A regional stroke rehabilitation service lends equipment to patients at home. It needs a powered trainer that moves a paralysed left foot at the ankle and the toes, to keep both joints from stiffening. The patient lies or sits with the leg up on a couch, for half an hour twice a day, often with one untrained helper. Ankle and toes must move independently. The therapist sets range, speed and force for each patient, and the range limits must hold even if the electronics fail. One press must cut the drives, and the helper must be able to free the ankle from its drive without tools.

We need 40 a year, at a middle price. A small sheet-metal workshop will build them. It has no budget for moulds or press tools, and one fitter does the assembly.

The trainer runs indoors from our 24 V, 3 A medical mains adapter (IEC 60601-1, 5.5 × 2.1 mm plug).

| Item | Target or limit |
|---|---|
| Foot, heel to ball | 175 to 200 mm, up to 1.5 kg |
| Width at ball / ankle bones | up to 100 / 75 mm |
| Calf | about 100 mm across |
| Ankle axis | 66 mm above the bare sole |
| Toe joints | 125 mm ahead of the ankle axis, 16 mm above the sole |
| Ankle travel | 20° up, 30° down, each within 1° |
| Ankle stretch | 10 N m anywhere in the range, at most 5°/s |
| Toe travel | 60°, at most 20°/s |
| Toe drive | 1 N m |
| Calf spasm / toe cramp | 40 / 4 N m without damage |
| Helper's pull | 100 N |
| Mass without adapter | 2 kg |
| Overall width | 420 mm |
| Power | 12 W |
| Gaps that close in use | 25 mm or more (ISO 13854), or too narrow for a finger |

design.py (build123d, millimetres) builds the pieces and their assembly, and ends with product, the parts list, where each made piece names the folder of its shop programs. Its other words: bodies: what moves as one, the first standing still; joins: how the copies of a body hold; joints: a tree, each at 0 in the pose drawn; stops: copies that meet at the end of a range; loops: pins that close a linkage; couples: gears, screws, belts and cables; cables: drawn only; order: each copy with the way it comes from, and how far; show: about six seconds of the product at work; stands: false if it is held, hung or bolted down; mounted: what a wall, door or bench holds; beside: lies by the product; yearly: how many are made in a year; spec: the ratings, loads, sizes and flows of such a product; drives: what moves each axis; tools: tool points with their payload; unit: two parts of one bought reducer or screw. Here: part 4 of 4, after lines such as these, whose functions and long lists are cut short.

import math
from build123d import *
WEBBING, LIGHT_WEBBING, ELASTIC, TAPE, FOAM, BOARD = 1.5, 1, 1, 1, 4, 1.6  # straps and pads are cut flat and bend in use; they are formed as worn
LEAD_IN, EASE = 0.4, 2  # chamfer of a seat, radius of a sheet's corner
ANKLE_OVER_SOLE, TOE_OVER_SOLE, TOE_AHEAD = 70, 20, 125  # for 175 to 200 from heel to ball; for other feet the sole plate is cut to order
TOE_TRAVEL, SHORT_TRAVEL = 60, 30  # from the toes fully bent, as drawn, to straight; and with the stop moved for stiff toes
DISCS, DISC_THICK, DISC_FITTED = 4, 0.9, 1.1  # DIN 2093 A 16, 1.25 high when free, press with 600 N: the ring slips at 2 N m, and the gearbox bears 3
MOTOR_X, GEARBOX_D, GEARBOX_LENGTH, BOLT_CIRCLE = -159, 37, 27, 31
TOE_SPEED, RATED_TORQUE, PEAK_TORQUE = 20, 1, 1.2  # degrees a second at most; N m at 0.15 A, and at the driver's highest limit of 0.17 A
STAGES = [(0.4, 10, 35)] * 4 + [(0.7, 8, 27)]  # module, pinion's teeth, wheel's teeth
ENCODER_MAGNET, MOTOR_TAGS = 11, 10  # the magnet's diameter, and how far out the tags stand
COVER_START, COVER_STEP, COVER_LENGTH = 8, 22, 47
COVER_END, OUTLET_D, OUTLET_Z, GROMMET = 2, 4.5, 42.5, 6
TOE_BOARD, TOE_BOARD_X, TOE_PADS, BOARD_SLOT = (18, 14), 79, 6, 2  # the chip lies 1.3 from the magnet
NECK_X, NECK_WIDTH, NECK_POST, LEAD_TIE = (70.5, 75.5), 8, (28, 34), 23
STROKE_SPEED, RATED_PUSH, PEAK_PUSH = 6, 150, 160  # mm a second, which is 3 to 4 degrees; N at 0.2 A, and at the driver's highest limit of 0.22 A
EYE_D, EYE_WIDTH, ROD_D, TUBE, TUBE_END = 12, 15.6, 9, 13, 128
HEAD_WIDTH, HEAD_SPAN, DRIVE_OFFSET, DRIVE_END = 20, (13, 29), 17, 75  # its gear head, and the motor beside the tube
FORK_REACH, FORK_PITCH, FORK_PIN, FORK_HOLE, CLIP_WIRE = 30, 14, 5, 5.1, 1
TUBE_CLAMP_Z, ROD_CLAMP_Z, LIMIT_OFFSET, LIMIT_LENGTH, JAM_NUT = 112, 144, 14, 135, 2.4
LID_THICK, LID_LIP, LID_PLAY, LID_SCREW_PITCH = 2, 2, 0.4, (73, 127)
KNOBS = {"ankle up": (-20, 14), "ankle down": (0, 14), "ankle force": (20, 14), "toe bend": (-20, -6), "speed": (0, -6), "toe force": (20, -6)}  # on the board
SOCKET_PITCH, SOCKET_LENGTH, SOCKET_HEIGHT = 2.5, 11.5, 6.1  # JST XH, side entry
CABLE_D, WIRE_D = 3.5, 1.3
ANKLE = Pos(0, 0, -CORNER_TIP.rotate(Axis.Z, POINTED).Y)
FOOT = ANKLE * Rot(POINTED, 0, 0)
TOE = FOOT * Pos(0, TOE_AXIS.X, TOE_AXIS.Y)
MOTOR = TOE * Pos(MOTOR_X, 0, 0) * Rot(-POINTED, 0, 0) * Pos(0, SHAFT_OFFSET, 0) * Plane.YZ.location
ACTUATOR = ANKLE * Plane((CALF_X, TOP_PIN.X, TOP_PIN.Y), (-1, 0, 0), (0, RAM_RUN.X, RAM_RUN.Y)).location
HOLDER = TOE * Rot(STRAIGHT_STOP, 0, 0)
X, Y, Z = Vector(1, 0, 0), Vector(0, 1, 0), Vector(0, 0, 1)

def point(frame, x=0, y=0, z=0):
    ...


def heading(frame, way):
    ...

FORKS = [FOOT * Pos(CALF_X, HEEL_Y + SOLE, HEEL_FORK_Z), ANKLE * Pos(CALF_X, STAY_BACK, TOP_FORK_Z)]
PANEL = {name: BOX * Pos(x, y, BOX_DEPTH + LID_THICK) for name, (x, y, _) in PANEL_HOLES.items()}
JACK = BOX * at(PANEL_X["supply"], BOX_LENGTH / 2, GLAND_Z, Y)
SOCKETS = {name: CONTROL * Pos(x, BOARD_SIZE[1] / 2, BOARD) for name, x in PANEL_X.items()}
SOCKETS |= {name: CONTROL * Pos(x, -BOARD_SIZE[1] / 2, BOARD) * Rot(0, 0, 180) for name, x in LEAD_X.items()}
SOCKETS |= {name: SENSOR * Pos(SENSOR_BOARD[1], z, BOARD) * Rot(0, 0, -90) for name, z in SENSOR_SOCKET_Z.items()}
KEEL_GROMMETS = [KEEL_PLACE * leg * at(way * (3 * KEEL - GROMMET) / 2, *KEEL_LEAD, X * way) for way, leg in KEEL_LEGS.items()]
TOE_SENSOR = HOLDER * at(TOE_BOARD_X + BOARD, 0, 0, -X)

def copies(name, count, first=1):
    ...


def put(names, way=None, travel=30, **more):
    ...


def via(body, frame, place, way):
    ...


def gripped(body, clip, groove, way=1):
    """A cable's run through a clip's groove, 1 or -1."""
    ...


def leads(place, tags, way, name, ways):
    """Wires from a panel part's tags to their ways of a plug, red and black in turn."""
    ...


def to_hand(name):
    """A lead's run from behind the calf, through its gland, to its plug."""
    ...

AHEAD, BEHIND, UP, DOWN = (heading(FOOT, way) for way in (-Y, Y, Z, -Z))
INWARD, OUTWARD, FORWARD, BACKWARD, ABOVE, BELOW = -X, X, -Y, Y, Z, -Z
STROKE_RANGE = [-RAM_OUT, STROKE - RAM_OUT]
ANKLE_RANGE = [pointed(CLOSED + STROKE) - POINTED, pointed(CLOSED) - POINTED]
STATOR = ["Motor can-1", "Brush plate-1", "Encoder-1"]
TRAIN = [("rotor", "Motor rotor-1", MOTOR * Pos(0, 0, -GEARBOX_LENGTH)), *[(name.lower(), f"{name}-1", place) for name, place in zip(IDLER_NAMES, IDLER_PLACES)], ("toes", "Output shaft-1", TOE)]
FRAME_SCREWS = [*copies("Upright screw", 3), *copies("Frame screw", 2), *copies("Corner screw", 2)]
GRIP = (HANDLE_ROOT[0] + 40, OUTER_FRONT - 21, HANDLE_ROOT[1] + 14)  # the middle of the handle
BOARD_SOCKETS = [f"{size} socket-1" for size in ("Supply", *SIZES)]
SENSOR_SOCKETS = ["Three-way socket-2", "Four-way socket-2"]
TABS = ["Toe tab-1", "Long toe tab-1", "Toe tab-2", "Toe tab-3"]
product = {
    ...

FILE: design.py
    "joins": [
        # Studs and standoffs are clinched: the plate's metal flows into a groove under their heads
        *[[name, "Sole plate-1", "press"] for name in copies("Pivot stud", 2) + copies("Strap standoff", 2)],
        *[[name, "Calf shell-1", "press"] for name in copies("Shell stud", 3)],
        *[[name, "Inner ankle plate-1", "press"] for name in (*copies("Standoff", 2), "Ankle strap standoff-1")],
        *[[name, "Upper rail-1", "press"] for name in copies("Tab standoff", 4)],
        *[[a, b, "press"] for a, b in (("Pivot bush-1", "Inner ankle plate-1"), ("Pivot bush-2", "Outer ankle plate-1"),
                                       ("Bearing outer ring-1", "Bearing block-1"), ("Spring pin-1", "Hub arm-1"), ("Spring pin-2", "Bearing block-1"),
                                       ("Cover ring-1", "Motor can-1"), ("Motor cover-1", "Cover ring-1"), ("Grommet-1", "Motor cover-1"), ("Grommet-2", "Keel-1"), ("Grommet-3", "Keel-1"))],
        *[[name, "Sole plate-1", "glue"] for name in ("Sole pad-1", "Heel pad-1", *copies("Ear pad", 2), "Hook tape-1")],
        # Each magnet is glued once its sleeve or nut is tight, turned so that its sensor gives 2.5 V at mid travel.
        *[[a, b, "glue"] for a, b in (("Shin pad-1", "Calf shell-1"), ("Shin strap-1", "Calf shell-1"), ("Magnet-1", "Pivot sleeve-1"),
                                      ("Hook tape-2", "Outer ankle plate-1"), ("Hook patch-1", "Strap plate-1"), ("Rail tape-1", "Upper rail-1"),
                                      ("Magnet-2", "Magnet nut-1"), ("Toe sensor board-1", "Sensor holder-1"), ("Lamp-1", "Box lid-1"))],
        # The free ends of straps and tabs close by hook and loop, over 5 to 20 cm2, and are not listed
        *[[loop, name, "sew"] for loop, name in zip(copies("Toe loop", 4), TABS)],
        ["Side strap-1", "Forefoot strap-1", "sew"],
        ["Cable tie-1", "Motor post-1", "tie"],
        ["Lead tie-1", "Sensor holder-1", "tie"],
        *[[name, "Actuator-1", "clamp"] for name in ("Tube clamp-1", "Tube cap-1")],
        *[[name, "Actuator rod-1", "clamp"] for name in ("Rod clamp-1", "Rod cap-1")],
        ["Release clip-1", "Release pin-1", "snap"],
        ["Clevis clip-1", "Clevis pin-1", "snap"],
        *[[name, "Control board-1", "solder"] for name in (*BOARD_SOCKETS, *copies("Potentiometer", len(KNOBS)))],
        *[[name, "Sensor board-1", "solder"] for name in SENSOR_SOCKETS],
        *[[a, b, "press"] for a, b in zip(copies("Knob", len(KNOBS)), copies("Potentiometer", len(KNOBS)))],
        # The plugs are held by their contacts and two small detents, and pull out by hand; a clip or gland takes the pull of each lead
        *[[name.replace("socket", "plug"), name, "press"] for name in BOARD_SOCKETS + SENSOR_SOCKETS],
    ],
    "joints": [
        {"name": "ankle", "type": "hinge", "on": "shin", "moves": "foot", "at": point(ANKLE), "axis": list(X), "range": ANKLE_RANGE},
        {"name": "toes", "type": "hinge", "on": "foot", "moves": "toe frame", "at": point(TOE), "axis": list(X), "range": [0, TOE_TRAVEL]},
        {"name": "actuator", "type": "hinge", "on": "shin", "moves": "actuator", "at": point(ACTUATOR), "axis": list(X)},
        {"name": "stroke", "type": "slide", "on": "actuator", "moves": "rod", "at": point(ACTUATOR, z=TUBE_END), "axis": heading(ACTUATOR, Z), "range": STROKE_RANGE},
        *[{"name": body, "type": "hinge", "on": "foot", "moves": body, "at": point(place), "axis": list(X)} for body, _, place in TRAIN[:-1]],
    ],
    "loops": [{"between": ["rod", "foot"], "at": point(FORKS[0], y=FORK_REACH), "axis": list(X)}],
    "couples": [{"follows": fast[0], "drive": slow[0], "ratio": -wheel / pinion, "between": [fast[1], slow[1]], "unit": True} for fast, slow, (_, pinion, wheel) in zip(TRAIN, TRAIN[1:], STAGES)][::-1],
    "stops": [*[{"joint": "stroke", "at": end, "between": ["Actuator rod-1", "Actuator-1"]} for end in STROKE_RANGE],
              *[{"joint": "stroke", "at": end, "between": [name, "Tube clamp-1"]} for end, name in zip(STROKE_RANGE, ("Stop nut-3", "Stop nut-4"))],
              {"joint": "toes", "at": TOE_TRAVEL, "between": ["Crank arm-1", "Stop spacer-1"]}, {"joint": "toes", "at": 0, "between": ["Crank arm-1", "Stop spacer-2"]}],
    "drives": [{"joint": "stroke", "by": ["Actuator-1", "Actuator rod-1"], "rated": RATED_PUSH, "peak": PEAK_PUSH, "speed": STROKE_SPEED, "brake": False},
               {"joint": "toes", "by": ["Motor can-1", "Motor rotor-1"], "rated": RATED_TORQUE, "peak": PEAK_TORQUE, "speed": TOE_SPEED, "brake": False}],
    "tools": [{"on": "Sole plate-1", "at": point(FOOT, 0, -50, -ANKLE_OVER_SOLE / 2), "payload_kg": 1.5}],
    # Supply: 24 V, 3 A from a medical mains adapter, by the jack and two wires to the control board, behind a slow 1 A fuse.
    # Logic rail: 5 V, 50 mA from the board's regulator, for the controller, the knobs, the lamp, the encoder and the two angle sensors.
    # Motor rail: 24 V, 0.4 A, out and back through the stop button's first contact, to two DRV8231A bridges, which report the winding current while they chop.
    # Stop: its second contact drops a relay, which parts both motors from their bridges and shorts them, without software; they run on by under 2 degrees.
    # Toe motor: 0.15 A at rated torque, limit 0.015 to 0.17 A; a six-core 0.14 mm2 cable also carries 5 V, ground and the two signals of its encoder. It has no brake.
    # Actuator: 0.2 A at rated force, limit 0.02 to 0.22 A, on a two-core 0.25 mm2 cable. Its screw holds the foot without power, and the release pin frees it.
    # Angle sensors: an MT6701 at each joint gives its true angle from power-up. The toes' three-core lead ends on the ankle's board; four cores take 5 V, ground and both signals to the controller.
    # Open wires: the signals work between 1 and 4 V and are pulled down, so a parted core or plug reads outside that window; the controller then drops the relay, and the lamp blinks.
    # Knobs: ankle up, ankle down, toe bend and speed go to the controller; ankle force and toe force each also set their own bridge's current limit directly, over 11 to 1.
    # Start button and lamp: to an input and an output of the controller, with a common ground wire. The controller's program is not part of this design.
    # Loops: across the ankle the motor's cable and the toe sensor's lead are gripped at both ends, with 30 to spare when the foot is fully raised.
    "cables": [
        {"d": CABLE_D, "finish": "black rubber", "through": [
            via("foot", MOTOR, (MOTOR_TAGS, 0, -COVER_START - OUTLET_Z), X), via("foot", MOTOR, (22, 0, -COVER_START - OUTLET_Z), X),
            via("foot", MOTOR, (36, 0, -38), Z), via("foot", TOE, (-160, 42, -18), X),
            via("foot", TOE, (-146, 41, -3), Z), via("foot", TOE, (-146, 41, 16), Z), via("foot", TOE, (-146, 54, 29), Y), via("foot", TOE, (-144, 67, 16), -Z), via("foot", TOE, (-120, 66, -17.5), X),
            via("foot", TOE, (-82, 76, -17.5), (1, 0.5, 0)), via("foot", FOOT, (-56, -24, -58), (0.4, 1, 0.5)), *gripped("foot", 0, -1),
            via("foot", FOOT, (-52, 50, -62), (0, 1, -0.3)), via("shin", ANKLE, (-52, 120, -22), (0.15, 0.2, 1)), via("shin", ANKLE, (-34, 94, 14), (0.4, -0.9, 0.7)), *gripped("shin", 2, -1),
            via("shin", ANKLE, (-28, 118, 112), (0, 1, 0.4)), via("shin", ANKLE, (-20, 185, 76), (0, 0.6, -1)), *to_hand("motor")]},
        {"d": CABLE_D, "finish": "grey rubber", "through": [
            via("foot", TOE_SENSOR, (TOE_PADS, 0, BOARD + CABLE_D / 2), X), via("foot", TOE_SENSOR, (NECK_POST[1] - EASE, 0, BOARD + CABLE_D / 2), X), via("foot", TOE, (58, 60, -30), (-1, 0.7, -0.2)),
            via("foot", KEEL_GROMMETS[0], (0, 0, GROMMET), -Z), via("foot", KEEL_GROMMETS[1], (0, 0, GROMMET), Z), via("foot", FOOT, (-51, -23, -74), (-0.3, 0.5, 1)), *gripped("foot", 0, 1),
            via("foot", FOOT, (-62, 48, -76), (-0.2, 1, 0)), via("shin", ANKLE, (-64, 92, -16), (0, -0.1, 1)), *gripped("shin", 1, 1, -1), via("shin", SOCKETS["toe"], (0, 2, SOCKET_HEIGHT / 2), -Y)]},
        {"d": CABLE_D, "finish": "grey rubber", "through": [
            via("shin", SOCKETS["ankle"], (0, 2, SOCKET_HEIGHT / 2), Y), *gripped("shin", 1, -1), via("shin", ANKLE, (-50, 88, 22), (0.7, 0.5, 0.7)), via("shin", ANKLE, (-28, 94, 48), (0.6, 0, 1)), via("shin", ANKLE, (-14, 87, 112), (0.1, 0, 1)),
            *gripped("shin", 3, 1), via("shin", ANKLE, (-14, 192, 88), (0, 0.6, -1)), *to_hand("sensor")]},
        {"d": CABLE_D, "finish": "black rubber", "through": [
            via("actuator", ACTUATOR, (0, DRIVE_OFFSET, HEAD_SPAN[0]), -Z), via("shin", ANKLE, (-2, 112, 182), (-0.8, -1, 0)), via("shin", ANKLE, (-12, 90, 160), (0, 0, -1)),
            *gripped("shin", 3, -1), via("shin", ANKLE, (-20, 195, 98), (0, 0.6, -1)), *to_hand("actuator")]},
        *leads(JACK, [(2, 0, -13), (-2, 0, -13)], -Z, "supply", (0.5, -0.5)),
        *leads(PANEL["stop"], [(x, -4.4, -18) for x in (4.5, 1.5, -1.5, -4.5)], -Y, "stop", (2, 1, -1, -2)),
        *leads(PANEL["start"], [(2, -0.3, -17), (-2, -0.3, -17)], -Y, "panel", (1, 0)),
        *leads(PANEL["lamp"], [(-1.25, 0, -LID_THICK - 5)], -Z, "panel", (-1,)),
        {"d": WIRE_D, "finish": "black plastic", "through": [via("shin", PANEL["lamp"], (1.25, 0, -LID_THICK - 5), -Z), via("shin", PANEL["start"], (-3, 0, -17), X)]},
    ],
    # A strap or tab that is "wound" is hung on its anchor and bent round by hand
    "order": [
        put("Sole plate-1"), put(["Pivot stud-1", "Strap standoff-2"], OUTWARD, 15), put(["Pivot stud-2", "Strap standoff-1"], INWARD, 15),
        put("Fork-1", BEHIND), put(copies("Fork screw", 2), AHEAD, 15), put(copies("Fork nut", 2), BEHIND, 35),
        {"group": "keel", "steps": [put("Keel-1"), *[put(name, heading(place, Z), 8) for name, place in zip(copies("Grommet", 2, 2), KEEL_GROMMETS)]]},
        put("@keel", DOWN), put(copies("Keel washer", 4), DOWN), put(copies("Keel screw", 4), DOWN), put("Sole nose-1", AHEAD), put(copies("Nose screw", 2), DOWN),
        put("Motor post-1", AHEAD), put(copies("Wing washer", 2), BEHIND), put(copies("Wing screw", 2), BEHIND),
        {"group": "drive", "steps": [put("Motor bracket-1"), put(["Gearbox-1", *STATOR, *[gear for _, gear, _ in TRAIN]], INWARD), put(copies("Motor screw", 6), OUTWARD),
                                     put("Cover ring-1", INWARD), put("Motor cover-1", INWARD, 55), put("Grommet-1", heading(MOTOR, X), 8)]},
        put("@drive", AHEAD), put(copies("Bracket washer", 2), AHEAD), put(copies("Bracket screw", 2), AHEAD), put("Strap plate-1", AHEAD), put(copies("Plate screw", 3), AHEAD), put("Cable tie-1", in_place="tied"),
        *[{"group": f"tab {k}", "steps": [put(name), put(f"Toe loop-{k}", BEHIND)]} for k, name in enumerate(TABS, 1)],
        {"group": "hub", "steps": [put("Hub-1"), *[put(name, OUTWARD, 15) for name in (*copies("Disc spring", DISCS), "Clutch shim-1", "Key washer-1", "Friction washer-1", "Clutch ring-1")]]},
        {"group": "toe frame", "steps": [
            put("Upper rail-1"), put(copies("Tab standoff", 4), BEHIND, 8), put("Crank arm-1", BEHIND), put("Hub arm-1", BEHIND), put(copies("Rail screw", 4), AHEAD), put(copies("Rail nut", 4), BEHIND, 10),
            put(["Lower rail-1", *copies("Rail spacer", 2)], AHEAD), put("Packer-1", AHEAD), put(["Inner upright-1", "Outer upright-1"], AHEAD), put("Corner foot-1", AHEAD), put("Spring pin-1", AHEAD),
            put(FRAME_SCREWS, AHEAD), put(copies("Frame nut", 7), BEHIND, 10),
            put("@hub", INWARD), put("Friction washer-2", OUTWARD), put("Key washer-2", OUTWARD), put("Hub washer-1", OUTWARD), put("Hub screw-1", OUTWARD),
            put("Rail tape-1", BEHIND, 5), *[put(f"@tab {k}", in_place="wound") for k in range(1, 5)], put(copies("Tab washer", 4), AHEAD), put(copies("Tab screw", 4), AHEAD)]},
        put("@toe frame", OUTWARD, 20),
        {"group": "bearing block", "steps": [
            put("Bearing block-1"), put(["Bearing outer ring-1", "Bearing inner ring-1"], OUTWARD, 10), put("Bearing sleeve-1", OUTWARD, 12), put("Crank guard-1", AHEAD), put(copies("Guard screw", 2), AHEAD)]},
        put("@bearing block", INWARD, 30), put("Spring pin-2", DOWN, 12), put(copies("Block screw", 2), DOWN, 15),
        put("Bearing washer-1", INWARD), put("Bearing bolt-1", INWARD), put("Magnet nut-1", OUTWARD), put(copies("Set screw", 2), DOWN, 12),
        put(copies("Stop spacer", 2), OUTWARD, 10), put(copies("Stop screw", 2), OUTWARD, 20),
        {"group": "toe sensor", "steps": [put("Sensor holder-1"), put("Toe sensor board-1", heading(HOLDER, Y), 22), put("Lead tie-1", in_place="tied")]},
        put("Magnet-2", OUTWARD, 10), put("@toe sensor", OUTWARD), put("Holder screw-1", OUTWARD),
        put("Hook tape-1", DOWN, 5), put("Hook patch-1", AHEAD, 5), put("Cable clip-1", INWARD, 10), put("Clip screw-1", INWARD, 15), put("Sole pad-1", UP, 8), put("Heel pad-1", AHEAD, 8), put("Ear pad-1", OUTWARD, 8), put("Ear pad-2", INWARD, 8),
        put("Instep tongue-1", in_place="wound"), put("Strap washer-1", OUTWARD, 8), put("Strap screw-1", OUTWARD, 8),
        put("Instep strap-1", in_place="wound"), put("Strap washer-2", INWARD, 8), put("Strap screw-2", INWARD, 8),
        put("Forefoot strap-1", in_place="wound"), put("Shim ring-1", INWARD, 8), put("Strap washer-4", INWARD, 8), put("Forefoot screw-1", INWARD, 15), put("Side strap-1", AHEAD, 10),
        {"group": "inner ankle", "steps": [put("Inner ankle plate-1"), put("Pivot bush-1", OUTWARD, 10), put([*copies("Standoff", 2), "Ankle strap standoff-1"], OUTWARD, 20)]},
        {"group": "outer ankle", "steps": [put("Outer ankle plate-1"), put("Pivot bush-2", INWARD, 10), put("Hook tape-2", OUTWARD, 5),
                                           put("Handle-1", FORWARD), put(copies("Handle screw", 3), FORWARD), put(copies("Handle nut", 3), BACKWARD, 10)]},
        put("@inner ankle", INWARD, 15), put("Pivot sleeve-1", INWARD, 20), put("@outer ankle", OUTWARD, 15), put("Pivot sleeve-2", OUTWARD, 15),
        {"group": "sensor", "steps": [put("Sensor board-1"), put(SENSOR_SOCKETS, OUTWARD, 10), put(["Three-way plug-2", "Four-way plug-2"], BACKWARD, 10)]},
        put("Magnet-1", INWARD, 10), put("@sensor", INWARD), put(copies("Sensor spacer", 2), INWARD), put("Sensor guard-1", INWARD, 40), put(copies("Sensor screw", 2), INWARD, 40),
        {"group": "cuff", "steps": [put("Calf shell-1"), put(copies("Shell stud", 3), FORWARD, 20), put("Shin pad-1", FORWARD, 100), put("Shin strap-1", in_place="wound"),
                                    put(copies("Shell spacer", 3), BACKWARD, 20), put("Calf stay-1", BACKWARD, 15), put("Fork-2", BACKWARD, 15), put(copies("Shell nut", 3), BACKWARD, 35)]},
        put("@cuff", ABOVE, 40), put(copies("Stay washer", 4), BACKWARD, 12), put(copies("Stay screw", 4), BACKWARD, 12),
        {"group": "range stop", "steps": [put("Rod clamp-1"), *[put(name, heading(ACTUATOR, -Z), LIMIT_LENGTH) for name in ("Stop rod-1", *copies("Stop nut", 3), "Tube clamp-1", *copies("Stop nut", 2, 4))]]},
        {"group": "actuator", "steps": [put(["Actuator-1", "Actuator rod-1"]), put("@range stop", OUTWARD), put(["Tube cap-1", "Rod cap-1"], INWARD), put(copies("Cap screw", 4), INWARD)]},
        put("@actuator", BACKWARD), put(["Clevis pin-1", "Release pin-1"], OUTWARD), put("Clevis clip-1", BACKWARD, 10), put("Release clip-1", BEHIND, 12),
        put("Calf rest-1", BACKWARD, 65), put(copies("Rest screw", 4), BACKWARD, 80),
        put(["Cable clip-2", "Cable clip-4"], INWARD, 10), put(["Clip screw-2", "Rest clip screw-1"], INWARD, 15), put("Cable clip-3", BACKWARD, 10), put("Clip screw-3", BACKWARD, 15),
        put("Ankle strap-1", in_place="wound"), put("Strap washer-3", INWARD, 8), put("Strap screw-3", INWARD, 10),
        {"group": "control board", "steps": [put("Control board-1"), put([*BOARD_SOCKETS, *copies("Potentiometer", len(KNOBS))], ABOVE, 10)]},
        {"group": "lid", "steps": [put("Box lid-1"), put("Stop button-1", ABOVE, 25), put("Stop button nut-1", BELOW, 20), put(["Start button-1", "Lamp-1"], BELOW, 12), put("Start button nut-1", ABOVE, 10)]},
        {"group": "hand control", "steps": [
            put("Control box-1"), put(copies("Gland", 3), INWARD, 12), put(copies("Gland nut", 3), OUTWARD, 8), put("Supply jack-1", OUTWARD, 20), put("Jack nut-1", INWARD, 15),
            put("@control board", ABOVE), put(copies("Board screw", 4), ABOVE),
            put(["Supply plug-1", "Five-way plug-1", "Three-way plug-1"], OUTWARD, 7), put(["Six-way plug-1", "Two-way plug-1", "Four-way plug-1"], INWARD, 7),
            put("@lid", ABOVE, 25), put(copies("Lid screw", 4), ABOVE, 12), put(copies("Knob", len(KNOBS)), ABOVE, 10)]},
        put("@hand control", ABOVE),
        put("Toes-1", UP, 80), put("Foot-1", UP, 90), put("Shin-1", ABOVE, 200),
    ],
    "show": [{"light": True, "seconds": 0.3}, {"move": {"stroke": round(STROKE_RANGE[1]) - 1, "toes": TOE_TRAVEL - 1}, "seconds": 2.2}, {"move": {"toes": 1}, "seconds": 0.9},
             {"move": {"toes": TOE_TRAVEL - 1}, "seconds": 0.9}, {"move": {"stroke": round(STROKE_RANGE[0]) + 1, "toes": 1}, "seconds": 2.2}, {"move": {"stroke": 0, "toes": 0}, "seconds": 0.4}],
    "beside": ["Control box-1"],
    "stands": False,
    "mounted": ["Shin-1"],  # nothing is bolted down: the trainer is strapped to the wearer's shin
    "spec": {
        "grams": 1630,
        "volts": 24,
        "watts": 12,
        # The actuator's lever is 86 to 113 long: after friction and the weight of foot and carrier, 10 N m are left to stretch the calf, anywhere in the range.
        "work": [{"drive": "stroke", "by": "motor", "out": "ankle", "travel": round(ANKLE_RANGE[1] - ANKLE_RANGE[0]), "newtons": 10000, "rated": RATED_PUSH}],
        # A calf spasm pushes against the locked actuator with 40 N m, which is 320 N under the ball of the foot.
        "loads": [{"joint": "toes", "newton_metres": 4}, {"joint": "ankle", "newton_metres": 40}, {"on": "Sole plate-1", "newtons": 320, "way": DOWN, "at": point(TOE, x=-4, z=-TOE_OVER_SOLE)},
                  {"on": "Handle-1", "newtons": 100, "way": list(BACKWARD), "at": point(ANKLE, *GRIP)}, {"on": "Gearbox-1", "newtons": 50, "way": DOWN, "at": point(MOTOR, z=-GEARBOX_LENGTH)}],
    },
}
